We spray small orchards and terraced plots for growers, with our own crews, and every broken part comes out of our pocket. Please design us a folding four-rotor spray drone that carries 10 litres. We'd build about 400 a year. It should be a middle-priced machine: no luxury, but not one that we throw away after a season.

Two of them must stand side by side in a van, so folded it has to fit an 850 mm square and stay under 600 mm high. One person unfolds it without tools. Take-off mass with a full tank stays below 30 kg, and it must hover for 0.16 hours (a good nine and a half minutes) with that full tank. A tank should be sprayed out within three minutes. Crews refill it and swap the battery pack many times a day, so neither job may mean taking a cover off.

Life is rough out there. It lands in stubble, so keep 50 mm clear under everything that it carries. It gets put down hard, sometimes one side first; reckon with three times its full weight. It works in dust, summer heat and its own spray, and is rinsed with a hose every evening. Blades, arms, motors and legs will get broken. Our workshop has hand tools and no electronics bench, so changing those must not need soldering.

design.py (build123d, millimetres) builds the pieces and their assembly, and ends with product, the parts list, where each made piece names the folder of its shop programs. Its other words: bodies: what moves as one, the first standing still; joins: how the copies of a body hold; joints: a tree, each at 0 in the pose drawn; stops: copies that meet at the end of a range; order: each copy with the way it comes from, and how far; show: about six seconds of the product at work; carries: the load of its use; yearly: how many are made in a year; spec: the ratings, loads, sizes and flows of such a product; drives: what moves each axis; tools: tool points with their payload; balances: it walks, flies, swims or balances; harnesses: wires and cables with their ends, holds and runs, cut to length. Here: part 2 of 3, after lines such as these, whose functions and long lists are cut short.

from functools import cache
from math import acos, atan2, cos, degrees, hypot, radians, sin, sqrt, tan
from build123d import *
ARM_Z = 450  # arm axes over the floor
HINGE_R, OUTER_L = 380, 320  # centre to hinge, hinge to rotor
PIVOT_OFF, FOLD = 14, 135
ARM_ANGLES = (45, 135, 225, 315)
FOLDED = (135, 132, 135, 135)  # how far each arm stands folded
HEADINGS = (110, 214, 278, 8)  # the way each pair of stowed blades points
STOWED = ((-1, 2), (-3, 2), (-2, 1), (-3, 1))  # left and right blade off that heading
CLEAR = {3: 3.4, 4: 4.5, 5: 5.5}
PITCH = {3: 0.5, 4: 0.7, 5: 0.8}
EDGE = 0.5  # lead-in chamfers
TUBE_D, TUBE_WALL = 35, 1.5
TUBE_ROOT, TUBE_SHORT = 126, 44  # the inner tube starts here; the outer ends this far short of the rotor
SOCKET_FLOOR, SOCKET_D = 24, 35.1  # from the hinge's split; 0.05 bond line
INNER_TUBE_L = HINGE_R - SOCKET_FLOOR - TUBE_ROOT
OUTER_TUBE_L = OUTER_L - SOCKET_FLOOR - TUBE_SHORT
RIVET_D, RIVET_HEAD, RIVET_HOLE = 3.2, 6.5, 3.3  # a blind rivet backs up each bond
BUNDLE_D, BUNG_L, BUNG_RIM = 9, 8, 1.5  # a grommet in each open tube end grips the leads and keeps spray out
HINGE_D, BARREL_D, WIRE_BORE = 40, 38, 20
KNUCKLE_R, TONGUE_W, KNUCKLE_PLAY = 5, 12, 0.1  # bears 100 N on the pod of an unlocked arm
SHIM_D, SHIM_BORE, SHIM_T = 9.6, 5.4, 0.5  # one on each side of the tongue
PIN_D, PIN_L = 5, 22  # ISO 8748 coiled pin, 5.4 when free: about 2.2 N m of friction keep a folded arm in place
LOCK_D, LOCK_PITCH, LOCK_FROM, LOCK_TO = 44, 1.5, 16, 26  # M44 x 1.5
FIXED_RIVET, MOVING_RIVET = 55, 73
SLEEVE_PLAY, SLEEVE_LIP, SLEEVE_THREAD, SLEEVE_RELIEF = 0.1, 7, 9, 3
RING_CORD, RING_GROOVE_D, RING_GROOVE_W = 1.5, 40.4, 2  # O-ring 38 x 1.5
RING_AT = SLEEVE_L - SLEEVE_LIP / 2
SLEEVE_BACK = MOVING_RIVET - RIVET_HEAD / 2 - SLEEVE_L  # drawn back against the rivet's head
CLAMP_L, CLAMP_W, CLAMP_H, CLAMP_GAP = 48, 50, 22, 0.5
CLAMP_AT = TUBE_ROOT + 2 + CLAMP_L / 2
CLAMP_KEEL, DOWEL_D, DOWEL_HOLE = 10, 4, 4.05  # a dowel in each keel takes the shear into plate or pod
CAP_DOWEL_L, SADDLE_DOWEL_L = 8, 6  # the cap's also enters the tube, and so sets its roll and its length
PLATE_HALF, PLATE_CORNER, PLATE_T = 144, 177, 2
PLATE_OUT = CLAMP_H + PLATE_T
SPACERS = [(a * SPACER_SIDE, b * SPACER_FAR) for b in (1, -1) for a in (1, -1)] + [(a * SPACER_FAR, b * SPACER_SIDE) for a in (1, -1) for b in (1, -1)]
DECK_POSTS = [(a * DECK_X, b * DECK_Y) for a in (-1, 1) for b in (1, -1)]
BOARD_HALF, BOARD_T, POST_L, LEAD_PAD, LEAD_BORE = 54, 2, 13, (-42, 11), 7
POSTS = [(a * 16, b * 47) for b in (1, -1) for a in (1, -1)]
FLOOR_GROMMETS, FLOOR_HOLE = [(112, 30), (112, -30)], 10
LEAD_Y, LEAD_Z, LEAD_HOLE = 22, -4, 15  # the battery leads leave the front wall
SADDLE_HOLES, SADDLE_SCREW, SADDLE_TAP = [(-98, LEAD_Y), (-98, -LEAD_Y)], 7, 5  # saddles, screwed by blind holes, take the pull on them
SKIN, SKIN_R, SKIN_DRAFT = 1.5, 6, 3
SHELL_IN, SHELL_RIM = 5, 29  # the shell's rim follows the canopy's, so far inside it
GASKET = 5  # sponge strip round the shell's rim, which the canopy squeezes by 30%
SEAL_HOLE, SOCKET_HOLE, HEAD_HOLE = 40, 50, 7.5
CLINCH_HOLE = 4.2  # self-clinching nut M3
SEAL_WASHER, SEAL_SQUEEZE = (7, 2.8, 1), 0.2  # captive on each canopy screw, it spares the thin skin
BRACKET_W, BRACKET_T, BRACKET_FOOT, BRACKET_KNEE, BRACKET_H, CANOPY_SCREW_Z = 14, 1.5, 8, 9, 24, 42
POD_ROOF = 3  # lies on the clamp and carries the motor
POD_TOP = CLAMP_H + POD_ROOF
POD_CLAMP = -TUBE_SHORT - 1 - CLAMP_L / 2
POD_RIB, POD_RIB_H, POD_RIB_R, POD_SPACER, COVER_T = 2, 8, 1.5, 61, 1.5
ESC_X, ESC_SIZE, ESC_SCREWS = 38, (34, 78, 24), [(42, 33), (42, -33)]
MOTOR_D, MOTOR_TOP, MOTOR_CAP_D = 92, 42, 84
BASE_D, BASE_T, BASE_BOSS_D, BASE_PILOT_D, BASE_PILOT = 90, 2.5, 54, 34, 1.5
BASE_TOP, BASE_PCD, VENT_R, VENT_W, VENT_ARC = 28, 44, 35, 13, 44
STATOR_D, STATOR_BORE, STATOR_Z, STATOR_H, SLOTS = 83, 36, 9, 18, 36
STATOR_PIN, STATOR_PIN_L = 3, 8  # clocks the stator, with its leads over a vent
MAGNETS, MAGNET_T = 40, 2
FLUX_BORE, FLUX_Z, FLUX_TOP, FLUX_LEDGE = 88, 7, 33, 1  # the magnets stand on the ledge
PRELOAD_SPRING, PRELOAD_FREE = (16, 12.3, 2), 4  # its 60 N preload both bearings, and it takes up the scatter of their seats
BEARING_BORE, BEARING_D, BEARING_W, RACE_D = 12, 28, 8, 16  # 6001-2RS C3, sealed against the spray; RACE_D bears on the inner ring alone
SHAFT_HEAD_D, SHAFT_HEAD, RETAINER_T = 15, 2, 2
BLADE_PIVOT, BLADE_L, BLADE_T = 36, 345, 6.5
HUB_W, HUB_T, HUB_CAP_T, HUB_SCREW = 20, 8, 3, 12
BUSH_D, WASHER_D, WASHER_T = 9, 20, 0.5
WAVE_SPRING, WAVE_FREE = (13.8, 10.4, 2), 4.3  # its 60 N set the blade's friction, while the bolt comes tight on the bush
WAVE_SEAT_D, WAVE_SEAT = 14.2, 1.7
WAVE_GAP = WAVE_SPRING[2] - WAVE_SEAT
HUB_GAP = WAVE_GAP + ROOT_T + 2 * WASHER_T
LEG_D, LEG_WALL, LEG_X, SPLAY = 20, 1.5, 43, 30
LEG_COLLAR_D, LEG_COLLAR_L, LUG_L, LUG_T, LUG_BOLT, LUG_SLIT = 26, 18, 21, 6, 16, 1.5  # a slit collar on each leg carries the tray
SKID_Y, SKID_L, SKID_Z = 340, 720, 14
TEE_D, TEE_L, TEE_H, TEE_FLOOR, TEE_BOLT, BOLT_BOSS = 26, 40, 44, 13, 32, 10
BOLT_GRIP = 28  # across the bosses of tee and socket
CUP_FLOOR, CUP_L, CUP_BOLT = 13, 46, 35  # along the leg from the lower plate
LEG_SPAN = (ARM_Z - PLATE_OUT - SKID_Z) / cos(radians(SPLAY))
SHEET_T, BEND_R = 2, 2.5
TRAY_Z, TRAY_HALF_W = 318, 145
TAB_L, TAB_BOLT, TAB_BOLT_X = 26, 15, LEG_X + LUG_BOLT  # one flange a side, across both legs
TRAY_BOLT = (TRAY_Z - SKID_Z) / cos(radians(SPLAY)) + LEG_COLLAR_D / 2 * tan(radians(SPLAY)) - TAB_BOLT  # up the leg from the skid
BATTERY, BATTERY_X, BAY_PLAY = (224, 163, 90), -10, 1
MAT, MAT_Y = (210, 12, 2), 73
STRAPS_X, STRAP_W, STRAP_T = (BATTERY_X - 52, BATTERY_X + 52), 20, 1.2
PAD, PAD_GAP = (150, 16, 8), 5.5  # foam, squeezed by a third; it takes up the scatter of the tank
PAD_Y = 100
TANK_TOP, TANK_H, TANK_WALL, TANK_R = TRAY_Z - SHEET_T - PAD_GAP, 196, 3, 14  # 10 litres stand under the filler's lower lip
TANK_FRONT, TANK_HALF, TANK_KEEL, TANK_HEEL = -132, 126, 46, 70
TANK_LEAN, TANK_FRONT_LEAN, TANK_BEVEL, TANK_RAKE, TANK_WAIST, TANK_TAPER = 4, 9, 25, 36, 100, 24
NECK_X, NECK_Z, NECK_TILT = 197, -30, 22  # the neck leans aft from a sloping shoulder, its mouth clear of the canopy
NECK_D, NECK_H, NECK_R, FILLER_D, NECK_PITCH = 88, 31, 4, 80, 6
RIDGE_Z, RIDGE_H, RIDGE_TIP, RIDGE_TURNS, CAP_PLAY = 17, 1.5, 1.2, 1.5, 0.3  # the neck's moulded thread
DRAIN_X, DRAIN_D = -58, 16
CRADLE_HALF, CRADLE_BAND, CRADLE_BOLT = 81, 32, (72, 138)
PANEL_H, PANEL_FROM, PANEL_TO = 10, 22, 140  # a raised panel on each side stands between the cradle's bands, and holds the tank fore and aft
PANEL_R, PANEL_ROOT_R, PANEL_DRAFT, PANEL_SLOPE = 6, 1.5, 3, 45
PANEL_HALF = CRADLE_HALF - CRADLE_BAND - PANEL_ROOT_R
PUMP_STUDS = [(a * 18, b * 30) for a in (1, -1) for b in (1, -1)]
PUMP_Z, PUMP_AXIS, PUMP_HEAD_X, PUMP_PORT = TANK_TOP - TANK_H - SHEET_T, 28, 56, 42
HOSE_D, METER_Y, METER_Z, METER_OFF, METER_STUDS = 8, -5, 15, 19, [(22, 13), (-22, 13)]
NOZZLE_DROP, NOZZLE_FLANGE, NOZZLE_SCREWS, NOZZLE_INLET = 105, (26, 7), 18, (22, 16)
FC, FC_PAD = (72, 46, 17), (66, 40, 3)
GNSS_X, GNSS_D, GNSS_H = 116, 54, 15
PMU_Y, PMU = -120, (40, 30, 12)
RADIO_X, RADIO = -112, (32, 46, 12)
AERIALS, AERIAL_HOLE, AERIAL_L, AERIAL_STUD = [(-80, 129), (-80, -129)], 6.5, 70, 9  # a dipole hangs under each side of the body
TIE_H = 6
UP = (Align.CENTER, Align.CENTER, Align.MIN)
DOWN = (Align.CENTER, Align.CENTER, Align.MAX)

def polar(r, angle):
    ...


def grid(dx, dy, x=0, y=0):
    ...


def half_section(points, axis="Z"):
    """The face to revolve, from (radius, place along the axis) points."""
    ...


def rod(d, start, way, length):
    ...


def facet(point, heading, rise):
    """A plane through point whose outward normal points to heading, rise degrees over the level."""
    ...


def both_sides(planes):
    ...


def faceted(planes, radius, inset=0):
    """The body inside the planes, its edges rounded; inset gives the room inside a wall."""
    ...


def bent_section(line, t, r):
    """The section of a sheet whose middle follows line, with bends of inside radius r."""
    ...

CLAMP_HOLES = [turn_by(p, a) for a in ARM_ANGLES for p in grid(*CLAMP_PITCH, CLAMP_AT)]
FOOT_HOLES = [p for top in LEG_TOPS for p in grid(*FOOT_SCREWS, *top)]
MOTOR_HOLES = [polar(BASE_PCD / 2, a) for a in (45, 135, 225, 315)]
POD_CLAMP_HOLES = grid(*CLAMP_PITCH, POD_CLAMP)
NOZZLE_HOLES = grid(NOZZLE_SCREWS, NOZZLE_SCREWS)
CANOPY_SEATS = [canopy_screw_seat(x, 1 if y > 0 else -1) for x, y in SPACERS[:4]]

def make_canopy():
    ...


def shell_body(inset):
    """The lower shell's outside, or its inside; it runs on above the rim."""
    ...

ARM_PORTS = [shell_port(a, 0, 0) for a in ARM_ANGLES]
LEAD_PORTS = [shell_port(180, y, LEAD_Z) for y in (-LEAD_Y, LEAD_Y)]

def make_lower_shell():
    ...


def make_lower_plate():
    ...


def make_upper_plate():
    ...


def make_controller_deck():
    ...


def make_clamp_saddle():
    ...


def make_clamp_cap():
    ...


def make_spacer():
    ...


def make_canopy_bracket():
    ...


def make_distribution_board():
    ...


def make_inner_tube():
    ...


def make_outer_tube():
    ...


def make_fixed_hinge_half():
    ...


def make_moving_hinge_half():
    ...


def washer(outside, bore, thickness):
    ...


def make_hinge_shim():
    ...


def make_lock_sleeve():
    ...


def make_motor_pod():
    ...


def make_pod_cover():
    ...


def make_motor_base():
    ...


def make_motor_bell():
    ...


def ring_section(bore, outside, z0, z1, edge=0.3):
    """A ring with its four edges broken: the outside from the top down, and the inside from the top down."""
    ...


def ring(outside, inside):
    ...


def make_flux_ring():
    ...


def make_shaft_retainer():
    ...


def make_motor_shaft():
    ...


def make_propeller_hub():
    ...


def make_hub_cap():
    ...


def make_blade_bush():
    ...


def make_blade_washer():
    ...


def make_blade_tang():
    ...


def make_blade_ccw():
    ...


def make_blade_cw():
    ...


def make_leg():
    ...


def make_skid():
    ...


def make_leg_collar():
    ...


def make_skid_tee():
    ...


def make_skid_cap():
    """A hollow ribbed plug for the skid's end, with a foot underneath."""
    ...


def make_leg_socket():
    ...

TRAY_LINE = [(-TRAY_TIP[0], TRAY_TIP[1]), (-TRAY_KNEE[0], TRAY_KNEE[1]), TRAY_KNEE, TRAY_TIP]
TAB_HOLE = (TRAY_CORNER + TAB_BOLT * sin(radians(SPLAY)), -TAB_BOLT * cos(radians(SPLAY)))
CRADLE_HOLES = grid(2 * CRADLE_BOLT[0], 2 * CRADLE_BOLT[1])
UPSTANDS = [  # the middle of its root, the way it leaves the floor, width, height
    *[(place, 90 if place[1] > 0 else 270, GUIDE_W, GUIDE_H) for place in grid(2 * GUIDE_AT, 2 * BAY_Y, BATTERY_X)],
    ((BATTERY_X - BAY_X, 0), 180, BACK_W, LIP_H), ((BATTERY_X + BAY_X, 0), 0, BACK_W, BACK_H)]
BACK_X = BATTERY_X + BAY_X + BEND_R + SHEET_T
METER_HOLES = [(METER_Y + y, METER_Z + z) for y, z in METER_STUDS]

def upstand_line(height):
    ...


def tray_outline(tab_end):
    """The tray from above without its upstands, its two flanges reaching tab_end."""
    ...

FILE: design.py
def make_battery_tray():
    with BuildPart() as tray:
        extrude(bent_section(TRAY_LINE, SHEET_T, BEND_R), amount=BATTERY[0], both=True)
        extrude(tray_outline(SKID_Y), amount=2 * TAB_L, both=True, mode=Mode.INTERSECT)
        for root, heading, width, height in UPSTANDS:
            extrude(Pos(*root) * Rot(0, 0, heading - 90) * bent_section(upstand_line(height), SHEET_T, BEND_R), amount=width / 2, both=True)
        add([rod(4, (BACK_X, *p), (-1, 0, 0), SHEET_T) for p in METER_HOLES], mode=Mode.SUBTRACT)
        with Locations([facet((x, way * TAB_HOLE[0], TAB_HOLE[1]), way * 90, SPLAY) for x in (TAB_BOLT_X, -TAB_BOLT_X) for way in (1, -1)]):
            Cylinder(CLEAR[4] / 2, 4 * SHEET_T, mode=Mode.SUBTRACT)
    return tray.part


TANK_SIDE = facet((0, TANK_HALF, 0), 90, -TANK_LEAN)
TANK_BILGE = facet((0, TANK_KEEL, -TANK_H), 90, TANK_BEVEL - 90)
TANK_FLOOR = facet((0, 0, -TANK_H), 0, -90)
NECK = Pos(NECK_X, 0, NECK_Z) * Rot(0, NECK_TILT, 0)


def thread_ridge(root, way, z):
    """A trapezoidal ridge that stands out (1) or in (-1) from the radius root, rising from z."""
    foot = RIDGE_TIP / 2 + (RIDGE_H + 0.5) * tan(radians(20))
    section = half_section([(root - way * 0.5, -foot), (root + way * RIDGE_H, -RIDGE_TIP / 2), (root + way * RIDGE_H, RIDGE_TIP / 2), (root - way * 0.5, foot)])
    ridge = Solid.sweep(section, Edge.make_helix(NECK_PITCH, NECK_PITCH * RIDGE_TURNS, root), is_frenet=True)
    return Pos(0, 0, z) * Rot(0, 0, 90) * ridge


def tank_panel(inset):
    """The raised panel on the tank's left side; it slopes above and below, so that it vents and drains."""
    top, foot = (TANK_SIDE.origin + Vector(0, *polar(down, 270 - TANK_LEAN)) for down in (PANEL_FROM, PANEL_TO))
    flanks = [Plane(top + (way * PANEL_HALF, 0, 0), z_dir=TANK_SIDE.z_dir * tan(radians(PANEL_DRAFT)) + (way, 0, 0)) for way in (1, -1)]
    return faceted([TANK_SIDE.offset(PANEL_H), -TANK_SIDE.offset(-PANEL_H), facet(top, 90, PANEL_SLOPE), facet(foot, 90, -PANEL_SLOPE), *flanks], PANEL_R, inset)


@cache
def tank_body(inset):
    """The tank as its mould shapes it, or the room inside."""
    middle = [Plane.XY, Plane(NECK), TANK_FLOOR, facet((TANK_FRONT, 0, 0), 180, -TANK_FRONT_LEAN), facet((TANK_HEEL, 0, -TANK_H), 0, TANK_RAKE - 90)]
    with BuildPart() as body:
        add(faceted(middle + both_sides([TANK_SIDE, TANK_BILGE, facet((TANK_WAIST, TANK_HALF, 0), 90 - TANK_TAPER, -TANK_LEAN)]), TANK_R, inset))
        panel = tank_panel(inset)
        add([panel, panel.mirror(Plane.XZ)])
        fillet(body.edges(Select.NEW), PANEL_ROOT_R + inset)
        with Locations(NECK * Pos(0, 0, -inset)):
            Cylinder(NECK_D / 2 - inset, NECK_H, align=UP)
        root = [e for e in body.edges().filter_by(GeomType.CIRCLE) if abs(e.radius - NECK_D / 2 + inset) < 0.01 and e.arc_center.Z < NECK_Z + 1]
        fillet(root, NECK_R + inset)
        if not inset:
            add(NECK * thread_ridge(NECK_D / 2, 1, RIDGE_Z))
    return body.part


def make_tank():
    with BuildPart() as tank:
        add(tank_body(0))
        add(tank_body(TANK_WALL), mode=Mode.SUBTRACT)
        with Locations(NECK * Pos(0, 0, NECK_H)):
            Cylinder(FILLER_D / 2, 4 * TANK_WALL, mode=Mode.SUBTRACT)
        with Locations((DRAIN_X, 0, -TANK_H)):
            Cylinder(DRAIN_D / 2, 4 * TANK_WALL, mode=Mode.SUBTRACT)
    return tank.part


def cradle_line():
    """The middle of the cradle's sheet, from flange to flange round the tank."""
    planes = [p.offset(SHEET_T / 2) for p in (TANK_FLOOR, TANK_BILGE, TANK_SIDE)] + [Plane.XY.offset(PAD_GAP - SHEET_T / 2)]
    side = [a.intersect(b).intersect(Plane.YZ) for a, b in zip(planes, planes[1:])]
    side = [(p.Y, p.Z) for p in side] + [(TRAY_HALF_W + 1, side[-1].Z)]
    return [(-y, z) for y, z in side[::-1]] + side


CRADLE_WEB = TANK_KEEL - 6  # half the panel that joins the two bands and carries the pump
CRADLE_DRAIN = 28


def make_tank_cradle():
    with BuildPart() as cradle:
        extrude(bent_section(cradle_line(), SHEET_T, BEND_R), amount=CRADLE_HALF, both=True)
        with BuildSketch():
            with GridLocations(0, 2 * CRADLE_WEB + TRAY_HALF_W, 1, 2):
                RectangleRounded(2 * (CRADLE_HALF - CRADLE_BAND), TRAY_HALF_W, 4)
            for places, d in ((CRADLE_HOLES, CLEAR[4]), (PUMP_STUDS, 4), ([(DRAIN_X, 0)], CRADLE_DRAIN)):
                with Locations(places):
                    Circle(d / 2)
        extrude(amount=2 * TANK_H, both=True, mode=Mode.SUBTRACT)
    return cradle.part


def pad(length, width, thickness):
    with BuildPart() as part:
        with BuildSketch():
            RectangleRounded(length, width, 4)
        extrude(amount=thickness)
    return part.part


def make_tank_pad():
    return pad(*PAD)


def make_damping_pad():
    return pad(*FC_PAD)


def make_battery_mat():
    return pad(*MAT)


# ======== Bought parts, modelled simply to their sizes
def screw(standard, d, length):
    r = d / 2
    head, key, top = {
        "ISO4762": ([(r, 0), (0.75 * d + 0.5, 0), (0.75 * d + 0.5, 0.9 * d), (0.65 * d + 0.5, d)], d - 0.5 - 0.5 * (d > 3), d),
        "ISO7380": ([(r, 0), (0.95 * d, 0), (0.95 * d, 0.08 * d), (0.8 * d, 0.32 * d), (0.45 * d, 0.55 * d)], 0.5 * d + 0.5, 0.55 * d),
    }[standard]
    with BuildPart() as part:
        revolve(half_section([(0, -length), (0.38 * d, -length), (r, 0.12 * d - length), *head, (0, top)]), Axis.Z)
        with BuildSketch(Plane.XY.offset(top)):
            RegularPolygon(key / 2, 6, major_radius=False)
        extrude(amount=-0.4 * d, mode=Mode.SUBTRACT)
    return part.part


def turned(points):
    with BuildPart() as part:
        revolve(half_section(points), Axis.Z)
    return part.part


def make_lock_nut():
    with BuildPart() as nut:
        with BuildSketch():
            RegularPolygon(3.5, 6, major_radius=False)
        extrude(amount=3.2)
        with Locations((0, 0, 3.2)):
            Cone(3.3, 2.8, 1.8, align=UP)
        Hole(2)
    return nut.part


def make_aerial_nut():
    with BuildPart() as nut:
        with BuildSketch():
            RegularPolygon(5, 6, major_radius=False)
        extrude(amount=3.2)
        Hole(3)
    return nut.part


def dowel(d, length):
    return turned([(0, 0), (0.4 * d, 0), (d / 2, 0.1 * d), (d / 2, length - 0.1 * d), (0.4 * d, length), (0, length)])


def clinch_stud():
    return turned([(0, 0), (2, 0), (2, 11.5), (1.55, 12), (0, 12)])


def make_bracket_nut():
    return turned([(1.5, -0.9), (CLINCH_HOLE / 2, -0.9), (CLINCH_HOLE / 2, 0), (3.15, 0), (3.15, 1.5), (1.5, 1.5)])


def make_hinge_pin():
    r = PIN_D / 2 + 0.02
    return turned([(r / 2, 0), (r - 0.3, 0), (r, EDGE), (r, PIN_L - EDGE), (r - 0.3, PIN_L), (r / 2, PIN_L)])


def blind_rivet(outside):
    """As set through a socket of that outside diameter and the tube in it."""
    r, head, grip = RIVET_HOLE / 2, RIVET_HEAD / 2, (outside - TUBE_D) / 2 + TUBE_WALL + 0.15
    return turned([(0, 0.2), (0.9, 0.2), (0.9, 1.1), (head - 1, 1), (head, 0.6), (head, 0), (r, 0), (r, -grip), (r + 0.6, -grip), (r + 0.6, -grip - 1.5), (r, -grip - 2.2), (r, -grip - 4), (0, -grip - 4)])


def make_sleeve_ring():
    with BuildPart() as seal:
        Torus((BARREL_D + RING_CORD) / 2, RING_CORD / 2)
    return seal.part


def make_bearing_inner_ring():
    return ring(*ring_section(BEARING_BORE, 17.1, 0, BEARING_W))


def make_bearing_outer_ring():
    return ring(*ring_section(17.7, BEARING_D, 0, BEARING_W))


COIL_R, COIL_L, COIL_OVER = 33.5, 10, 3.5


def make_stator():
    with BuildPart() as stator:
        with BuildSketch(Plane.XY.offset(STATOR_Z)):
            Circle(STATOR_D / 2)
            with PolarLocations(COIL_R + 2, SLOTS, 180 / SLOTS):
                Rectangle(COIL_L + 6, 2.4, mode=Mode.SUBTRACT)
            Circle(STATOR_BORE / 2, mode=Mode.SUBTRACT)
        extrude(amount=STATOR_H)
        with Locations((0, 0, STATOR_Z - COIL_OVER)), PolarLocations(COIL_R, SLOTS):
            Box(COIL_L, 4.6, STATOR_H + 2 * COIL_OVER, align=UP)
        with Locations((BASE_PCD / 2, 0)):
            Hole(STATOR_PIN / 2 + 0.1)
    return stator.part


def make_magnet_ring():
    with BuildPart() as magnets:
        with BuildSketch(Plane.XY.offset(STATOR_Z)):
            Circle(FLUX_BORE / 2 - 0.04)
            Circle(FLUX_BORE / 2 - MAGNET_T, mode=Mode.SUBTRACT)
            with PolarLocations(FLUX_BORE / 2 - MAGNET_T, MAGNETS):
                Rectangle(MAGNET_T + 0.6, 1.2, mode=Mode.SUBTRACT)
        extrude(amount=STATOR_H)
    return magnets.part


ESC_TOP, ESC_FACE = POD_TOP - POD_ROOF, ESC_X - ESC_SIZE[0] / 2
PHASE_SOCKET, PHASE_PITCH, POWER_SOCKET, THROTTLE_SOCKET = (ESC_FACE, 25, 3), 8, (ESC_FACE, -2, 5), (ESC_FACE, -22, 5)


def make_speed_controller():
    with BuildPart() as controller:
        with BuildSketch(Plane.XY.offset(ESC_TOP)), Locations((ESC_X, 0)):
            RectangleRounded(*ESC_SIZE[:2], 4)
        extrude(amount=-ESC_SIZE[2])
        with Locations((ESC_X, 0, ESC_TOP - ESC_SIZE[2])), GridLocations(0, 8, 1, 9):
            Box(ESC_SIZE[0] - 4, 1.5, 8, align=DOWN)  # cooling fins
        with Locations([(x, y, ESC_TOP) for x, y in ESC_SCREWS]):
            Cylinder(1.5, 8, align=DOWN, mode=Mode.SUBTRACT)
        with Locations(PHASE_SOCKET), GridLocations(0, PHASE_PITCH, 1, 3):
            Cylinder(2.75, 20, rotation=(0, 90, 0), mode=Mode.SUBTRACT)  # for 5.5 mm bullet plugs
        with Locations(POWER_SOCKET), GridLocations(0, 11, 1, 2):
            Cylinder(2.25, 20, rotation=(0, 90, 0), mode=Mode.SUBTRACT)  # the contacts of an XT90
        add(rod(5, THROTTLE_SOCKET, (1, 0, 0), 5), mode=Mode.SUBTRACT)  # sealed M5 socket
    return controller.part


def grommet(bore, hole, panel, lip, flange):
    r, h, f, t = bore / 2, hole / 2, hole / 2 + lip, panel / 2
    return turned([(r, -t - flange), (f - 1, -t - flange), (f, -t - 0.5), (f, -t), (h, -t), (h, t), (f, t), (f, t + 0.5), (f - 1, t + flange), (r, t + flange)])


def make_arm_seal():
    return grommet(TUBE_D - 1, SEAL_HOLE, SKIN, 3, 2)


def make_lead_grommet():
    return grommet(11, LEAD_HOLE, SKIN, 1.5, 1.5)


def make_floor_grommet():
    return grommet(7, FLOOR_HOLE, PLATE_T + SKIN, 2, 1.5)


def make_aerial_grommet():
    return grommet(4, AERIAL_HOLE, PLATE_T, 1.5, 1.5)


def make_tube_grommet():
    """A slit plug whose rim lies on the tube's end, at the origin."""
    r, inside = BUNDLE_D / 2, TUBE_D / 2 - TUBE_WALL + 0.2
    return turned([(r, -BUNG_RIM), (TUBE_D / 2 - EDGE, -BUNG_RIM), (TUBE_D / 2 - EDGE, 0), (inside, 0), (inside, BUNG_L - 1), (inside - 1, BUNG_L), (inside - 3, BUNG_L), (inside - 3, 3), (r, 3)])


def make_rim_gasket():
    rim = section(shell_body(0), Plane.XY.offset(SHELL_RIM), mode=Mode.PRIVATE).face().outer_wire()
    crown = GASKET - SKIN / 2  # drawn half squeezed
    with BuildPart() as gasket:
        loft([Face(Pos(0, 0, -down) * rim.offset_2d(out)) for down, out in ((0, GASKET / 2), (2, crown), (GASKET - 1, crown), (GASKET, GASKET / 2))], ruled=True)
        add(shell_body(0), mode=Mode.SUBTRACT)
    return gasket.part


def make_aerial():
    return turned([(0, AERIAL_STUD), (3, AERIAL_STUD), (3, 0), (6.5, 0), (6.5, -10), (4.5, -14), (4, 2 - AERIAL_L), (2.5, -AERIAL_L), (0, -AERIAL_L)])


def make_tank_bush():
    return turned([(5.8, -2), (11, -2), (11, 0), (DRAIN_D / 2 + 0.2, 0), (DRAIN_D / 2 + 0.2, TANK_WALL), (DRAIN_D / 2 + 0.7, TANK_WALL + 0.3), (DRAIN_D / 2 - 0.5, TANK_WALL + 3), (5.8, TANK_WALL + 3)])


def make_board_post():
    with BuildPart() as post:
        with BuildSketch():
            RegularPolygon(2.75, 6, major_radius=False)
            Circle(1.5, mode=Mode.SUBTRACT)
        extrude(amount=POST_L)
    return post.part


def make_tie_mount():
    with BuildPart() as mount:
        Box(19, 19, 1.5, align=UP)
        Box(9, 9, TIE_H, align=UP)
        with Locations((0, 0, 2)):
            Box(5, 9, 2.2, align=UP, mode=Mode.SUBTRACT)
    return mount.part


def make_lead_saddle():
    with BuildPart() as saddle:
        with Locations((SADDLE_SCREW / 2, 0)):
            Box(SADDLE_SCREW + 11, 10, TIE_H, align=UP)
        with Locations((0, 0, 1)):
            Box(5, 10, 2.2, align=UP, mode=Mode.SUBTRACT)
        with Locations((SADDLE_SCREW, 0)):
            Cylinder(1.5, SADDLE_TAP, align=UP, mode=Mode.SUBTRACT)
    return saddle.part


def cased_unit(length, width, height):
    with BuildPart() as unit:
        with BuildSketch():
            RectangleRounded(length, width, 3)
        extrude(amount=height)
        chamfer(unit.faces().sort_by(Axis.Z)[-1].edges(), 1.5)
    return unit.part


def gh_socket(pins):
    """The mouth of a JST GH socket, on a plane that faces out."""
    return Solid.make_box(1.25 * pins + 1.6, 4.6, 3.2, Plane((-0.625 * pins - 0.8, -2.3, -3.2)))


def side_port(x, y, z):
    return Plane((x, y, z), (1, 0, 0), (0, y, 0))


FC_PORTS = {  # place and pins
    **{f"arm {k + 1}": (side_port(26 * a, b * FC[1] / 2, 7), 2) for k, (a, b) in enumerate(((1, 1), (-1, 1), (-1, -1), (1, -1)))},
    "radio": (Plane((-FC[0] / 2, 0, 7), (0, 1, 0), (-1, 0, 0)), 3), "supply": (side_port(-10, -FC[1] / 2, 7), 4),
    **{name: (Plane((FC[0] / 2, y, 7), (0, 1, 0), (1, 0, 0)), pins) for name, y, pins in (("pump", 14, 2), ("satellite", 0, 4), ("flow", -14, 3))}}
RADIO_PORT = Plane((RADIO[0] / 2, 0, 7), (0, 1, 0), (1, 0, 0))


def make_flight_controller():
    with BuildPart() as controller:
        add(cased_unit(*FC))
        add([port * gh_socket(pins) for port, pins in FC_PORTS.values()], mode=Mode.SUBTRACT)
    return controller.part


def make_power_module():
    return cased_unit(*PMU)


def make_radio_receiver():
    with BuildPart() as radio:
        add(cased_unit(*RADIO))
        add(RADIO_PORT * gh_socket(3), mode=Mode.SUBTRACT)
    return radio.part


PLUG_D, PLUG_L, PLUG_Z, PLUG_PIN_D, PLUG_PIN_L = 15, 42, 42, 10, 16
PLUGS = [Pos(-BATTERY[0] / 2, y, PLUG_Z) * Rot(0, -90, 0) for y in (LEAD_Y, -LEAD_Y)]


def make_battery():
    with BuildPart() as battery:
        add(cased_unit(*BATTERY))
        with Locations(PLUGS):
            Cylinder(PLUG_PIN_D / 2, PLUG_PIN_L + 1, align=DOWN, mode=Mode.SUBTRACT)
    return battery.part


def make_satellite_receiver():
    with BuildPart() as puck:
        Cylinder(GNSS_D / 2, GNSS_H, align=UP)
        fillet(puck.faces().sort_by(Axis.Z)[-1].edges(), 5)
    return puck.part


def make_battery_plug():
    return turned([(0, -PLUG_PIN_L), (PLUG_PIN_D / 2, -PLUG_PIN_L), (PLUG_PIN_D / 2, 0), (PLUG_D / 2, 0), (PLUG_D / 2, PLUG_L - 14), (PLUG_D / 2 - 1.5, PLUG_L), (0, PLUG_L)])


def make_battery_strap():
    high = SHEET_T + MAT[2] + BATTERY[2]
    with BuildPart() as strap:
        with BuildSketch(Plane.YZ), Locations((0, high / 2 - SHEET_T)):
            RectangleRounded(BATTERY[1] + 2 * STRAP_T, high + 2 * STRAP_T, STRAP_T)
            Rectangle(BATTERY[1], high, mode=Mode.SUBTRACT)
        extrude(amount=STRAP_W / 2, both=True)
    return strap.part


CAP_THREAD, CAP_R = 19, NECK_D / 2 + RIDGE_H + CAP_PLAY
CAP_VENT_D = 3  # lets air in as fast as the pump draws


def make_tank_cap():
    with BuildPart() as cap:
        with Locations((0, 0, 4)):
            Cylinder(CAP_R + 4, CAP_THREAD + 4, align=DOWN)
            Cylinder(11, 5, align=UP)
            with PolarLocations(CAP_R + 11, 12):
                Cylinder(9, CAP_THREAD + 4, align=DOWN, mode=Mode.SUBTRACT)
        Cylinder(CAP_R, CAP_THREAD, align=DOWN, mode=Mode.SUBTRACT)
        add(thread_ridge(CAP_R, -1, RIDGE_Z - NECK_H - RIDGE_TIP - RIDGE_H * tan(radians(20))))
        Hole(CAP_VENT_D / 2)
    return cap.part


OUTLET_DROP, OUTLET_REACH = SHEET_T + PUMP_AXIS, 22


def make_tank_outlet():
    """An elbow whose barbed stem ends in a strainer; the origin is on the tank's underside."""
    with BuildPart() as elbow:
        revolve(half_section([(0, 24), (5.5, 24), (5.8, 9), (6.8, TANK_WALL + 3), (6, TANK_WALL + 3), (6, -2), (10, -2), (10, -5), (7, -5), (7, -OUTLET_DROP - 7), (0, -OUTLET_DROP - 7)]), Axis.Z)
        add(rod(13, (0, 0, -OUTLET_DROP), (0, -1, 0), OUTLET_REACH))
        add([rod(7, (0, 0, 22), (0, 0, -1), 26 + OUTLET_DROP), rod(6, (0, 0, -OUTLET_DROP), (0, -1, 0), OUTLET_REACH)], mode=Mode.SUBTRACT)
        with Locations([(0, 0, z) for z in (10, 13, 16, 19)]):
            Box(14, 5, 1.5, mode=Mode.SUBTRACT)
    return elbow.part


PUMP_TAIL, PUMP_SOCKET = -40, (-30, 30)


def make_pump():
    with BuildPart() as pump:
        with BuildSketch():
            RectangleRounded(50, 72, 5)
            with Locations(PUMP_STUDS):
                Circle(CLEAR[4] / 2, mode=Mode.SUBTRACT)
        extrude(amount=-3)
        Box(44, 22, 12, align=DOWN)
        add(rod(42, (PUMP_TAIL, 0, -PUMP_AXIS), (1, 0, 0), 80))
        add(rod(12, (PUMP_SOCKET[0], 0, -PUMP_AXIS), (0, 1, 0), PUMP_SOCKET[1]))  # M12 socket
        with BuildSketch(Plane.YZ.offset(PUMP_HEAD_X)), Locations((0, -PUMP_AXIS)):
            RectangleRounded(54, 50, 9)
        extrude(amount=22, both=True)
        add(rod(15, (PUMP_HEAD_X, -PUMP_PORT, -PUMP_AXIS), (0, 1, 0), 2 * PUMP_PORT))
        add([rod(6, (PUMP_HEAD_X, y, z), (1, 0, 0), 24) for y, z in grid(40, 36, 0, -PUMP_AXIS)])
        add(rod(6, (PUMP_HEAD_X, -PUMP_PORT, -PUMP_AXIS), (0, 1, 0), 2 * PUMP_PORT), mode=Mode.SUBTRACT)
    return pump.part


TEE_BRANCH, TEE_STOP, TEE_TILT, METER_HALF = 20, 6, 35, 30
METER_STEM = METER_HALF + 2 + TEE_BRANCH  # from the sensor's middle to the tee's


def make_pipe_tee():
    with BuildPart() as tee:
        add([rod(15, (0, -TEE_BRANCH, 0), (0, 1, 0), 2 * TEE_BRANCH), rod(14, (0, 0, 0), (0, 0, 1), TEE_BRANCH)])
        for way in (Vector(0, 1, 0), Vector(0, -1, 0), Vector(0, 0, 1)):
            add([rod(HOSE_D - 0.1, way * TEE_STOP, way, TEE_BRANCH), rod(6.5 - way.Z / 2, (0, 0, 0), way, TEE_BRANCH)], mode=Mode.SUBTRACT)
            add(rod(HOSE_D + 0.1, way * TEE_STOP, way, TEE_BRANCH - TEE_STOP - 2.5), mode=Mode.SUBTRACT)  # only the collet at the mouth grips
    return tee.part


def make_flow_sensor():
    """The water runs toward -y and leaves by a stem; the foot faces -x."""
    with BuildPart() as sensor:
        with BuildSketch(Plane.YZ.offset(-METER_OFF)):
            with Locations((0, 5)):
                RectangleRounded(56, 28, 4)
            with Locations(METER_STUDS):
                Circle(CLEAR[4] / 2, mode=Mode.SUBTRACT)
        extrude(amount=3)
        Box(METER_OFF, 26, 16, align=(Align.MAX, Align.CENTER, Align.CENTER))
        add([rod(d, (0, y, 0), (0, -1, 0), length) for d, y, length in ((28, 15, 30), (13, METER_HALF, 2 * METER_HALF), (HOSE_D, 0, METER_STEM - TEE_STOP))])
        add(rod(6, (0, METER_HALF, 0), (0, -1, 0), 2 * METER_STEM), mode=Mode.SUBTRACT)
    return sensor.part


TIP_SEAT = 16 - NOZZLE_DROP


def make_nozzle():
    """A drop stem with its flange at the origin, a push-in inlet toward -x and the drip stop's cap toward +x."""
    reach, drop = NOZZLE_INLET
    with BuildPart() as nozzle:
        with BuildSketch():
            RectangleRounded(NOZZLE_FLANGE[0], NOZZLE_FLANGE[0], 4)
            with Locations(NOZZLE_HOLES):
                Circle(1.5, mode=Mode.SUBTRACT)
        extrude(amount=-NOZZLE_FLANGE[1])
        revolve(half_section([(0, -1), (9, -1), (9, -26), (6.5, -30), (6.5, TIP_SEAT + 34), (9, TIP_SEAT + 30), (9, TIP_SEAT), (0, TIP_SEAT)]), Axis.Z)
        add([rod(14, (0, 0, -drop), (-1, 0, 0), reach), rod(14, (0, 0, TIP_SEAT + 20), (1, 0, 0), 12), rod(20, (12, 0, TIP_SEAT + 20), (1, 0, 0), 10)])
        add([rod(6, (0, 0, -drop), (-1, 0, 0), reach), rod(7, (0, 0, 4 - drop), (0, 0, -1), NOZZLE_DROP)], mode=Mode.SUBTRACT)
    return nozzle.part


def make_nozzle_tip():
    """The flat-fan tip in its bayonet cap, which locks on the stem in steps of 45 degrees; the fan lies along y."""
    with BuildPart() as tip:
        revolve(half_section([(9, TIP_SEAT + 7), (13, TIP_SEAT + 7), (13, TIP_SEAT - 8), (6, TIP_SEAT - 10), (4, -NOZZLE_DROP), (0.8, -NOZZLE_DROP), (0.8, TIP_SEAT - 9), (3.5, TIP_SEAT - 8), (3.5, TIP_SEAT), (9, TIP_SEAT)]), Axis.Z)
        with Locations((0, 0, -NOZZLE_DROP)):
            Box(1, 12, 4, mode=Mode.SUBTRACT)
    return tip.part


# ======== Where the pieces stand
def lift(z):
    return Pos(0, 0, z)


FLIP, ALONG_X, ALONG_Y = Rot(180, 0, 0), Rot(0, 90, 0), Rot(-90, 0, 0)
BODY = lift(ARM_Z)
DECK, FLOOR, BELLY = BODY * lift(PLATE_OUT), BODY * lift(-CLAMP_H), BODY * lift(-PLATE_OUT)
CONTROLLER = DECK * lift(PLATE_T + FC_PAD[2])
ARMS = [BODY * Rot(0, 0, a) for a in ARM_ANGLES]
HINGES = [arm * Pos(HINGE_R, 0) for arm in ARMS]
OUTERS = [hinge * Pos(0, -PIVOT_OFF) * Rot(0, 0, -fold) * Pos(0, PIVOT_OFF) for hinge, fold in zip(HINGES, FOLDED)]
PODS = [outer * Pos(OUTER_L, 0) for outer in OUTERS]
MOTORS = [pod * lift(POD_TOP) for pod in PODS]
ROTORS = [Pos(motor.position) * Rot(0, 0, heading) for motor, heading in zip(MOTORS, HEADINGS)]
HUBS = [rotor * lift(MOTOR_TOP) for rotor in ROTORS]
PIVOTS = [hub * Pos(0, side * BLADE_PIVOT, HUB_T) for hub in HUBS for side in (1, -1)]
BLADES = [pivot * lift((HUB_GAP + WAVE_GAP) / 2) * Rot(0, 0, angle) for pivot, angle in zip(PIVOTS, sum(STOWED, ()))]
SIDES = [Rot(0, 0, 0), Rot(0, 0, 180)]
SKIDS = [side * Pos(0, SKID_Y, SKID_Z) * Rot(SPLAY, 0, 0) for side in SIDES]
LEGS = [skid * Pos(x, 0) for skid in SKIDS for x in (LEG_X, -LEG_X)]
COLLARS = [leg * lift(TRAY_BOLT) * Rot(0, 180 * (k % 2), 0) for k, leg in enumerate(LEGS)]
CLAMPS = [arm * Pos(CLAMP_AT, 0) for arm in ARMS] + [pod * Pos(POD_CLAMP, 0) for pod in PODS]
TUBE_ENDS = [arm * Pos(TUBE_ROOT, 0) * ALONG_X for arm in ARMS] + [pod * Pos(-TUBE_SHORT, 0) * ALONG_X * FLIP for pod in PODS]
TRAY, TANK, RECEIVER = lift(TRAY_Z), lift(TANK_TOP), DECK * Pos(RADIO_X, 0)
PACK, FILLER = TRAY * Pos(BATTERY_X, 0, MAT[2]), TANK * NECK
METER = TRAY * Pos(BACK_X + METER_OFF, METER_Y, METER_Z)
PIPE_TEE = METER * Pos(0, -METER_STEM) * Rot(0, TEE_TILT, 0)
SPRAY_ARMS = (1, 4)
NOZZLES = [PODS[n - 1] * Pos(POD_CLAMP, 0, -CLAMP_H - COVER_T) for n in SPRAY_ARMS]
TIPS = [nozzle * Rot(0, 0, -ARM_ANGLES[n - 1]) for nozzle, n in zip(NOZZLES, SPRAY_ARMS)]  # with the arms straight, both fans lie across the line of flight
LEAD_SADDLES = [FLOOR * Pos(x - SADDLE_SCREW, y) for x, y in SADDLE_HOLES]
CRADLE_SIDE = TANK * Plane(TANK_SIDE.offset(SHEET_T).origin, x_dir=TANK_SIDE.z_dir.cross(Vector(1, 0, 0)), z_dir=TANK_SIDE.z_dir).location
CRADLE_TIES = [CRADLE_SIDE * Pos(down, -x) for down, x in ((140, 59), (70, 59), (105, 71))]  # two for the pump's lead, one for its hose
TRAY_TIE, BELLY_TIE = TRAY * Pos(BACK_X, 62, 20) * ALONG_X * Rot(0, 0, 55), BELLY * Pos(138, 36, -SKIN) * FLIP * Rot(0, 0, 90)

SCREWS = {  # standard, thread, length, places
    "Saddle screw": ("ISO4762", 3, 8, [BELLY * Pos(*p) * FLIP for p in CLAMP_HOLES]),
    "Post screw": ("ISO7380", 3, 8, [BELLY * Pos(*p) * FLIP for p in POSTS + DECK_POSTS]),
    "Lead saddle screw": ("ISO7380", 3, 6, [BELLY * Pos(*p) * FLIP for p in SADDLE_HOLES]),
    "Deck screw": ("ISO7380", 3, 10, [DECK * Pos(*p, PLATE_T) for p in DECK_POSTS]),
    "Board screw": ("ISO7380", 3, 8, [FLOOR * Pos(*p, POST_L + BOARD_T) for p in POSTS]),
    "Shell screw": ("ISO7380", 3, 10, [BELLY * Pos(*p, -SKIN) * FLIP for p in SPACERS]),
    "Socket screw": ("ISO4762", 3, 6, [FLOOR * Pos(*p) for p in FOOT_HOLES]),
    "Bracket screw": ("ISO7380", 3, 10, [DECK * Pos(*p, BRACKET_T) for p in SPACERS[:4]]),
    "Plate screw": ("ISO4762", 3, 8, [DECK * Pos(*p) for p in SPACERS[4:]]),
    "Root clamp screw": ("ISO4762", 3, 30, [DECK * Pos(*p) for p in CLAMP_HOLES]),
    "Canopy screw": ("ISO7380", 3, 6, [BODY * seat.location * lift(SEAL_WASHER[2] - SEAL_SQUEEZE) for seat in CANOPY_SEATS]),
    "Pod clamp screw": ("ISO4762", 3, 30, [m * Pos(*p) for m in MOTORS for p in POD_CLAMP_HOLES]),
    "Pod screw": ("ISO7380", 3, 8, [m * Pos(*p) for m in MOTORS for p in ESC_SCREWS + [(POD_SPACER, 0)]]),
    "Cover screw": ("ISO7380", 3, 8, [pod * Pos(*p, -CLAMP_H - COVER_T) * FLIP for pod in PODS for p in POD_CLAMP_HOLES + [(POD_SPACER, 0)]]),
    "Motor screw": ("ISO4762", 4, 10, [m * Pos(*p, -POD_ROOF) * FLIP for m in MOTORS for p in MOTOR_HOLES]),
    "Retainer screw": ("ISO7380", 5, 10, [r * lift(-BASE_PILOT - RETAINER_T) * FLIP for r in ROTORS]),
    "Hub screw": ("ISO4762", 4, 30, [h * Pos(0, y, HUB_T + HUB_GAP + HUB_CAP_T) for h in HUBS for y in (HUB_SCREW, -HUB_SCREW)]),
    "Blade bolt": ("ISO7380", 5, 22, [p * lift(HUB_GAP + HUB_CAP_T) for p in PIVOTS]),
    "Leg bolt": ("ISO7380", 4, 35, [leg * lift(LEG_SPAN - CUP_BOLT) * Rot(0, 90 - 180 * (k % 2), 0) * lift(BOLT_GRIP / 2 + 0.08) for k, leg in enumerate(LEGS)]),
    "Tee bolt": ("ISO7380", 4, 35, [leg * lift(z) * ALONG_Y * lift(BOLT_GRIP / 2) for z in (0, TEE_BOLT) for leg in LEGS]),
    "Tray bolt": ("ISO4762", 4, 30, [collar * Pos(LUG_BOLT, LUG_T) * ALONG_Y for collar in COLLARS]),
    "Cradle bolt": ("ISO7380", 4, 12, [TRAY * Pos(*p) for p in CRADLE_HOLES]),
    "Nozzle screw": ("ISO7380", 3, 8, [nozzle * Pos(*p, COVER_T) for nozzle in NOZZLES for p in NOZZLE_HOLES]),
}
GRIPS = {"Leg bolt": BOLT_GRIP + 0.16, "Tee bolt": BOLT_GRIP, "Tray bolt": LUG_T + LEG_COLLAR_D / 2 + SHEET_T, "Cradle bolt": 2 * SHEET_T}


def at(places, piece, local=Location()):
    return [place * local * piece for place in places]


def screws(name):
    return at(SCREWS[name][3], screw(*SCREWS[name][:3]))


def nuts(bolt):
    return at(SCREWS[bolt][3], make_lock_nut(), lift(-GRIPS[bolt]) * FLIP)


if __name__ == "__main__":
    bearing_heights = (-BASE_PILOT, BASE_TOP - BEARING_W)
    assembly = Compound(children=[
        BELLY * make_lower_plate(),  # Lower plate-1
        BODY * lift(CLAMP_H) * make_upper_plate(),  # Upper plate-1
        BODY * make_canopy(),  # Canopy-1
        BODY * make_lower_shell(),  # Lower shell-1
        BODY * make_rim_gasket(),  # Rim gasket-1
        *at(CLAMPS, make_clamp_saddle()),  # Clamp saddle
        *at(CLAMPS, make_clamp_cap(), FLIP),  # Clamp cap

        *at(CLAMPS, dowel(DOWEL_D, CAP_DOWEL_L), lift(PLATE_OUT - CAP_DOWEL_L)),  # Cap dowel
        *at(CLAMPS[:4], dowel(DOWEL_D, SADDLE_DOWEL_L), lift(-PLATE_OUT)),  # Saddle dowel
        *at([FLOOR * Pos(*p) for p in SPACERS] + [p * Pos(POD_SPACER, 0, -CLAMP_H) for p in PODS] + [FLOOR * Pos(*p) for p in DECK_POSTS], make_spacer()),  # Spacer
        *at([DECK * Pos(x, y) * SIDES[y < 0] for x, y in SPACERS[:4]], make_canopy_bracket()),  # Canopy bracket
        *at([BODY * seat.location for seat in CANOPY_SEATS], make_bracket_nut(), lift(-SKIN - BRACKET_T) * FLIP),  # Bracket nut
        *at([BODY * p.location for p in ARM_PORTS], make_arm_seal()),  # Arm seal
        *at([BODY * p.location for p in LEAD_PORTS], make_lead_grommet()),  # Lead grommet
        *at([BELLY * Pos(*p, (PLATE_T - SKIN) / 2) for p in FLOOR_GROMMETS], make_floor_grommet()),  # Floor grommet
        *at([FLOOR * Pos(*p) for p in POSTS], make_board_post()),  # Board post
        FLOOR * lift(POST_L) * make_distribution_board(),  # Distribution board-1
        *at(CRADLE_TIES + [TRAY_TIE, BELLY_TIE], make_tie_mount()),  # Tie mount
        *at(LEAD_SADDLES, make_lead_saddle()),  # Lead saddle
        DECK * make_controller_deck(),  # Controller deck-1
        DECK * lift(PLATE_T) * make_damping_pad(),  # Damping pad-1
        CONTROLLER * make_flight_controller(),  # Flight controller-1
        DECK * Pos(GNSS_X, 0) * make_satellite_receiver(),  # Satellite receiver-1
        FLOOR * Pos(0, PMU_Y) * make_power_module(),  # Power module-1
        RECEIVER * make_radio_receiver(),  # Radio receiver-1
        *at([BELLY * Pos(*p, -SKIN) for p in AERIALS], make_aerial()),  # Aerial
        *at([FLOOR * Pos(*p) for p in AERIALS], make_aerial_nut()),  # Aerial nut
        *at([DECK * Pos(*p, -PLATE_T / 2) for p in AERIALS], make_aerial_grommet()),  # Aerial grommet
        *at(ARMS, make_inner_tube(), Pos(TUBE_ROOT, 0)),  # Inner tube
        *at(HINGES, make_fixed_hinge_half()),  # Fixed hinge half
        *at(HINGES, make_hinge_pin(), Pos(0, -PIVOT_OFF, -PIN_L / 2)),  # Hinge pin
        *at([h * Pos(0, -PIVOT_OFF, z) for h in HINGES for z in (-TONGUE_W / 2 - SHIM_T, TONGUE_W / 2)], make_hinge_shim()),  # Hinge shim
        *at(OUTERS, make_moving_hinge_half()),  # Moving hinge half
        *at(OUTERS, make_lock_sleeve(), Pos(SLEEVE_BACK, 0) * ALONG_X),  # Lock sleeve
        *at(OUTERS, make_sleeve_ring(), Pos(SLEEVE_BACK + RING_AT, 0) * ALONG_X),  # Sleeve O-ring
        *at(OUTERS, make_outer_tube(), Pos(SOCKET_FLOOR, 0)),  # Outer tube
        *at(TUBE_ENDS, make_tube_grommet()),  # Tube grommet
        *at(PODS, make_motor_pod()),  # Motor pod
        *at(PODS, make_pod_cover(), lift(-CLAMP_H - COVER_T)),  # Pod cover
        *at(PODS, make_speed_controller()),  # Speed controller
        *at(MOTORS, make_motor_base()),  # Motor base
        *at(MOTORS, make_stator()),  # Stator
        *at(MOTORS, dowel(STATOR_PIN, STATOR_PIN_L), Pos(BASE_PCD / 2, 0, STATOR_Z - STATOR_PIN_L / 2)),  # Stator pin
        *at([m * lift(z) for m in MOTORS for z in bearing_heights], make_bearing_outer_ring()),  # Bearing outer ring
        *at([r * lift(z) for r in ROTORS for z in bearing_heights], make_bearing_inner_ring()),  # Bearing inner ring
        *at(ROTORS, washer(*PRELOAD_SPRING), lift(BASE_TOP)),  # Bearing wave spring
        *at(ROTORS, make_motor_shaft()),  # Motor shaft
        *at(ROTORS, make_shaft_retainer()),  # Shaft retainer
        *at(ROTORS, make_motor_bell()),  # Motor bell
        *at(ROTORS, make_flux_ring()),  # Flux ring
        *at(ROTORS, make_magnet_ring()),  # Rotor magnets
        *at(HUBS, make_propeller_hub()),  # Propeller hub
        *at(HUBS, make_hub_cap(), lift(HUB_T + HUB_GAP)),  # Hub cap
        *at(PIVOTS, make_blade_bush()),  # Blade bush
        *at(PIVOTS, washer(*WAVE_SPRING), lift(-WAVE_SEAT)),  # Blade wave spring
        *at([p * lift(z) for z in (WAVE_GAP, HUB_GAP - WASHER_T) for p in PIVOTS], make_blade_washer()),  # Blade washer
        *at(BLADES[0:2] + BLADES[4:6], make_blade_cw()),  # Blade CW
        *at(BLADES[2:4] + BLADES[6:8], make_blade_ccw()),  # Blade CCW
        *at(BLADES, make_blade_tang()),  # Blade tang
        *at(LEGS, make_leg_socket(), lift(LEG_SPAN)),  # Leg socket
        *at(LEGS, make_leg(), lift(TEE_FLOOR)),  # Leg
        *at(COLLARS, make_leg_collar()),  # Leg collar
        *at(LEGS, make_skid_tee()),  # Skid tee
        *at(SKIDS, make_skid(), ALONG_X * lift(-SKID_L / 2)),  # Skid
        *at([s * Rot(90 - SPLAY, 0, 0) * Rot(0, a, 0) for s in SKIDS for a in (90, -90)], make_skid_cap(), lift(SKID_L / 2)),  # Skid cap
        TRAY * make_battery_tray(),  # Battery tray-1
        *at([TRAY * Pos(BATTERY_X, y) for y in (MAT_Y, -MAT_Y)], make_battery_mat()),  # Battery mat
        PACK * make_battery(),  # Battery-1
        *at([TRAY * Pos(x, 0) for x in STRAPS_X], make_battery_strap()),  # Battery strap
        *at([PACK * p for p in PLUGS], make_battery_plug()),  # Battery plug
        TANK * make_tank(),  # Tank-1
        FILLER * lift(NECK_H) * make_tank_cap(),  # Tank cap-1
        *at([TANK * Pos(0, y) for y in (PAD_Y, -PAD_Y)], make_tank_pad()),  # Tank pad
        TANK * make_tank_cradle(),  # Tank cradle-1
        TANK * Pos(DRAIN_X, 0, -TANK_H) * make_tank_bush(),  # Tank bush-1
        TANK * Pos(DRAIN_X, 0, -TANK_H) * make_tank_outlet(),  # Tank outlet-1
        lift(PUMP_Z) * make_pump(),  # Pump-1
        *at([Pos(*p, PUMP_Z + SHEET_T) * FLIP for p in PUMP_STUDS], clinch_stud()),  # Pump stud
        *at([Pos(*p, PUMP_Z - 3) * FLIP for p in PUMP_STUDS], make_lock_nut()),  # Pump nut
        PIPE_TEE * make_pipe_tee(),  # Pipe tee-1
        METER * make_flow_sensor(),  # Flow sensor-1
        *at([TRAY * Pos(BACK_X - SHEET_T, *p) for p in METER_HOLES], clinch_stud(), ALONG_X),  # Sensor stud
        *at([TRAY * Pos(BACK_X + 3, *p) for p in METER_HOLES], make_lock_nut(), ALONG_X),  # Sensor nut
        *at(NOZZLES, make_nozzle()),  # Nozzle
        *at(TIPS, make_nozzle_tip()),  # Nozzle tip
        *screws("Saddle screw"),  # Saddle screw
        *screws("Post screw"),  # Post screw
        *screws("Lead saddle screw"),  # Lead saddle screw
        *screws("Deck screw"),  # Deck screw
        *screws("Board screw"),  # Board screw
        *screws("Shell screw"),  # Shell screw
        *screws("Socket screw"),  # Socket screw
        *screws("Bracket screw"),  # Bracket screw
        *screws("Plate screw"),  # Plate screw
        *screws("Root clamp screw"),  # Root clamp screw
        *at([BODY * seat.location for seat in CANOPY_SEATS], washer(*SEAL_WASHER)),  # Sealing washer
        *screws("Canopy screw"),  # Canopy screw
        *at(HINGES, blind_rivet(HINGE_D), Pos(-FIXED_RIVET, 0, HINGE_D / 2)),  # Inner tube rivet
        *at(OUTERS, blind_rivet(BARREL_D), Pos(MOVING_RIVET, 0, BARREL_D / 2)),  # Outer tube rivet
        *screws("Pod clamp screw"),  # Pod clamp screw
        *screws("Pod screw"),  # Pod screw
        *screws("Cover screw"),  # Cover screw
        *screws("Motor screw"),  # Motor screw
        *screws("Retainer screw"),  # Retainer screw
        *screws("Hub screw"),  # Hub screw
        *screws("Blade bolt"),  # Blade bolt
        *screws("Leg bolt"),  # Leg bolt
        *nuts("Leg bolt"),  # Leg nut
        *screws("Tee bolt"),  # Tee bolt
        *nuts("Tee bolt"),  # Tee nut
        *screws("Tray bolt"),  # Tray bolt
        *nuts("Tray bolt"),  # Tray nut
        *screws("Cradle bolt"),  # Cradle bolt
        *nuts("Cradle bolt"),  # Cradle nut
        *screws("Nozzle screw"),  # Nozzle screw
    ])


# ======== The product
def point(place, *local):
    return [round(v, 3) for v in (place * Pos(*local)).position]


def way(place, *local):
    return [round(v, 6) for v in (place * Pos(*local)).position - place.position]


def copies(name, count, first=1):
    return [f"{name}-{first + k}" for k in range(count)]


def share(name, count, n):
    """The copies of a piece that belong to arm n."""
    return copies(name, count, count * (n - 1) + 1)


def each(n, *names):
    return [f"{name}-{n}" for name in names]


def made(name, material, finish, **more):
    return {name: {"folder": name.lower().replace(" ", "_"), "material": material, "finish": finish, **more}}


def bought(name, what, material, finish, grams, **more):
    return {name: {"bought": what, "material": material, "finish": finish, "grams": grams, **more}}


def thread(d, start, end, male=False, pitch=None):
    return {"male": male, "d": d, "pitch": pitch or PITCH[d], "from": list(start), "to": list(end)}


AL6061, AL7075, AL5052, AL6063, A380 = "aluminium 6061-T6", "aluminium 7075-T6", "aluminium 5052-H32", "aluminium 6063-T6", "aluminium A380"
BLUE, BLACK, GRAPHITE, GREY, STAINLESS = "#7cc4dc plastic", "#17181a anodised", "#2b2d2e anodised", "#3b3e43 paint", "stainless steel 303"
MOTOR_BEARING = f"sealed ball bearing 6001-2RS C3, {BEARING_BORE} x {BEARING_D} x {BEARING_W}"
DROP_NOZZLE = "flanged drop nozzle with drip stop, 8 mm push-in, bayonet cap and flat-fan tip 110-05"
PIECES = {
    **made("Canopy", "ASA", BLUE), **made("Lower shell", "ASA", BLUE),
    **made("Lower plate", AL7075, GRAPHITE), **made("Upper plate", AL7075, GRAPHITE), **made("Controller deck", AL7075, GRAPHITE),
    **made("Clamp saddle", AL6063, BLACK), **made("Clamp cap", AL6063, BLACK), **made("Spacer", AL6061, "#a3202e anodised"),
    **made("Canopy bracket", AL5052, BLACK), **made("Distribution board", "FR4", "green"),
    **made("Fixed hinge half", AL7075, BLACK, threads=[thread(LOCK_D, (-LOCK_FROM, 0, 0), (-LOCK_TO, 0, 0), True, LOCK_PITCH)]),
    **made("Moving hinge half", AL7075, BLACK), **made("Hinge shim", "acetal (POM)", "black plastic"),
    **made("Lock sleeve", AL6061, "#303138 anodised", threads=[thread(LOCK_D, (0, 0, 0), (0, 0, SLEEVE_THREAD), False, LOCK_PITCH)]),
    **made("Motor pod", A380, GREY), **made("Pod cover", AL5052, GRAPHITE),
    **made("Motor base", AL6061, BLACK), **made("Motor bell", AL6061, "aluminium"), **made("Flux ring", "mild steel S235", "#26282b paint"),
    **made("Motor shaft", STAINLESS, "stainless steel"), **made("Shaft retainer", STAINLESS, "stainless steel"),
    **made("Propeller hub", AL7075, "#34373a anodised"), **made("Hub cap", AL7075, "#34373a anodised"),
    **made("Blade bush", STAINLESS, "stainless steel"), **made("Blade washer", "acetal (POM)", "black plastic"),
    # blades are weighed and paired within 0.1 g, and each bonded rotor is balanced to G6.3 with putty between its vanes
    **made("Blade CW", "PA6-GF30", "#3a3e3e plastic"), **made("Blade CCW", "PA6-GF30", "#3a3e3e plastic"), **made("Blade tang", AL7075, BLACK),
    **made("Leg socket", A380, "black paint"), **made("Leg", AL7075, BLACK), **made("Leg collar", AL6061, BLACK), **made("Skid", AL6061, GRAPHITE), **made("Skid tee", "PA6-GF30", "black plastic"),
    **made("Battery tray", AL5052, BLACK), **made("Tank cradle", AL5052, BLACK), **made("Battery mat", "rubber EPDM", "black rubber"),
    **made("Tank", "HDPE", "#eceee9 plastic"),
    **made("Skid cap", "rubber EPDM", "black rubber"), **made("Tank pad", "foam", "black foam"), **made("Damping pad", "foam", "grey foam"),
    **bought("Inner tube", f"roll-wrapped 3K carbon tube {TUBE_D} x {TUBE_WALL}, {INNER_TUBE_L} long", "carbon fibre", "#2b2d2e plastic", 56),
    **bought("Outer tube", f"roll-wrapped 3K carbon tube {TUBE_D} x {TUBE_WALL}, {OUTER_TUBE_L} long", "carbon fibre", "#2b2d2e plastic", 62),
    # one frameless kit: copper on silicon steel, and 40 neodymium magnets, drawn as one ring
    **bought("Stator", "outrunner motor 8318, 120 rpm/V, 44.4 V 80 A: wound stator and magnet rotor", "copper", "copper", 330),
    **bought("Rotor magnets", "outrunner motor 8318, 120 rpm/V, 44.4 V 80 A: wound stator and magnet rotor", "steel", "nickel", 62),
    **bought("Speed controller", "potted field-oriented speed controller, 52 V 80 A, sensorless, opto-isolated throttle input, set to 4,150 rpm at most", "aluminium", BLACK, 95, threads=[thread(3, (x, y, ESC_TOP), (x, y, ESC_TOP - 8)) for x, y in ESC_SCREWS]),
    **bought("Flight controller", "sprayer flight controller 5 V, three inertial units, two barometers", "ABS", "#4a4d52 plastic", 90),
    **bought("Satellite receiver", "GNSS receiver with compass, 5 V", "ABS", "white plastic", 45),
    **bought("Power module", "power module, 60 V in, 5 V 3 A out, with voltage sensing", "ABS", "black plastic", 35),
    **bought("Radio receiver", "2.4 GHz radio receiver 5 V, S.BUS, diversity, two U.FL sockets", "ABS", "black plastic", 20),
    **bought("Aerial", "sealed 2.4 GHz dipole aerial with M6 stud and coax lead", "ABS", "black plastic", 9, threads=[thread(6, (0, 0, 0), (0, 0, AERIAL_STUD), True, 1)]),
    **bought("Battery", "hard-cased lithium battery pack 12S 44.4 V 16 Ah 15C with protection, 200 A slow fuse, thermistor and power switch", "ABS", "#2d3035 plastic", 4200),
    **bought("Battery plug", "10 mm anti-spark bullet connector 180 A, 300 A for a minute: brass terminal in a nylon sleeve", "PA6", "black plastic", 20),
    **bought("Battery strap", "hook-and-loop webbing strap 20 x 600", "fabric", "black fabric", 12),
    **bought("Pump", "brushless diaphragm pump 44.4 V 50 W, 4 L/min at 3 bar, with driver and thermal cut-out", "PP", "black plastic", 390),
    **bought("Flow sensor", "turbine flow sensor 5 V, 0.2 to 6 L/min, with foot, 8 mm stem and push-in", "acetal (POM)", "black plastic", 40),
    **bought("Pipe tee", "push-in tee 8 mm", "acetal (POM)", "black plastic", 12),
    **bought("Nozzle", DROP_NOZZLE, "acetal (POM)", "#202124 plastic", 38, threads=[thread(3, (*p, 0), (*p, -NOZZLE_FLANGE[1])) for p in NOZZLE_HOLES]),
    **bought("Nozzle tip", DROP_NOZZLE, "acetal (POM)", "#202124 plastic", 7),
    **bought("Tank cap", "vented tank cap 91 x 6 with gasket", "PP", "black plastic", 55),
    **bought("Tank outlet", "barbed tank elbow with strainer, 8 mm push-in", "PP", "black plastic", 10),
    **bought("Tank bush", "EPDM tank grommet 12 x 16 x 3", "rubber EPDM", "black rubber", 2),
    **bought("Arm seal", "EPDM grommet 34 x 40 x 1.5", "rubber EPDM", "black rubber", 4),
    **bought("Lead grommet", "EPDM grommet 11 x 15 x 1.5", "rubber EPDM", "black rubber", 1),
    **bought("Floor grommet", "EPDM grommet 7 x 10 x 3.5", "rubber EPDM", "black rubber", 1),
    **bought("Aerial grommet", "EPDM grommet 4 x 6.5 x 2", "rubber EPDM", "black rubber", 0.3),
    **bought("Tube grommet", "slit EPDM cable grommet 9 for a 32 bore", "rubber EPDM", "black rubber", 5),
    **bought("Rim gasket", f"self-adhesive EPDM sponge D-profile {GASKET} x {GASKET}", "foam", "black foam", 10),
    **bought("Bearing wave spring", f"multi-turn wave spring for a 12 shaft, free length {PRELOAD_FREE}, 60 N at {PRELOAD_SPRING[2]}", "stainless spring steel 301", "stainless steel", 0.5),
    **{name: {"bought": f"ISO2338 {d}x{length}", "finish": "stainless steel"} for name, d, length in (("Cap dowel", DOWEL_D, CAP_DOWEL_L), ("Saddle dowel", DOWEL_D, SADDLE_DOWEL_L), ("Stator pin", STATOR_PIN, STATOR_PIN_L))},
    **bought("Hinge pin", f"coiled spring pin ISO 8748 {PIN_D} x {PIN_L}, hardened stainless", "stainless steel 420", "stainless steel", 2.5),
    **bought("Inner tube rivet", f"closed-end blind rivet {RIVET_D} x 9.5", "aluminium", BLACK, 0.4),
    **bought("Outer tube rivet", f"closed-end blind rivet {RIVET_D} x 8", "aluminium", "aluminium", 0.4),
    **bought("Sealing washer", "EPDM washer 3 x 7 x 1", "rubber EPDM", "black rubber", 0.05),
    **bought("Board post", f"nylon hexagon spacer M3 x {POST_L}", "PA6", "black plastic", 0.4, threads=[thread(3, (0, 0, 0), (0, 0, POST_L))]),
    **bought("Lead saddle", "screw-on cable tie mount, tapped M3", "PA6", "black plastic", 1, threads=[thread(3, (SADDLE_SCREW, 0, 0), (SADDLE_SCREW, 0, TIE_H))]),
    **bought("Tie mount", "self-adhesive cable tie mount 19 x 19", "PA6", "black plastic", 1),
    **{f"Bearing {race} ring": {"bought": MOTOR_BEARING, "material": "steel", "finish": "steel"} for race in ("outer", "inner")},
    **bought("Blade wave spring", f"multi-turn wave spring for a 14 bore, free length {WAVE_FREE}, 60 N at {WAVE_SPRING[2]}", "stainless spring steel 301", "stainless steel", 0.3),
    "Bracket nut": {"bought": "CLINCH M3", "finish": "stainless steel"},
    "Sleeve O-ring": {"bought": f"ORING {BARREL_D}x{RING_CORD}"},
    **{f"{name} stud": {"bought": "STUD M4x12", "finish": "stainless steel"} for name in ("Pump", "Sensor")},
    "Aerial nut": {"bought": "ISO4035 M6", "finish": "stainless steel"},
    **{f"{name} nut": {"bought": "ISO10511 M4", "finish": "stainless steel"} for name in ("Pump", "Sensor", "Leg", "Tee", "Tray", "Cradle")},
    # screws in tapped holes have a nylon locking patch, those on the rotors threadlocker
    **{name: {"bought": f"{standard} M{d}x{length}", "finish": "stainless steel"} for name, (standard, d, length, _) in SCREWS.items()},
}
for dark in ("Hub screw", "Pod screw", "Pod clamp screw"):
    PIECES[dark]["finish"] = "blackened stainless steel"
for rivet in ("Inner tube rivet", "Outer tube rivet"):
    PIECES[rivet]["set"] = True

BLADE_NAMES = copies("Blade CW", 2) + copies("Blade CCW", 2) + copies("Blade CW", 2, 3) + copies("Blade CCW", 2, 3)
BLADE_JOINTS = [f"blade {n}{side}" for n in range(1, 5) for side in "ab"]
UPWARD, DOWNWARD = [0, 0, 1], [0, 0, -1]
BODIES = {"body": ["Lower plate-1"], "cap": ["Tank cap-1"]}
JOINTS = [{"name": "filler", "type": "screw", "on": "body", "moves": "cap", "at": point(FILLER, 0, 0, RIDGE_Z), "axis": way(FILLER, 0, 0, 1), "pitch": NECK_PITCH, "range": [0, 360 * RIDGE_TURNS], "comes_out": True}]
STOPS = [{"joint": "filler", "at": 0, "between": ["Tank cap-1", "Tank-1"]}]  # on the cap's gasket, which is drawn as part of it
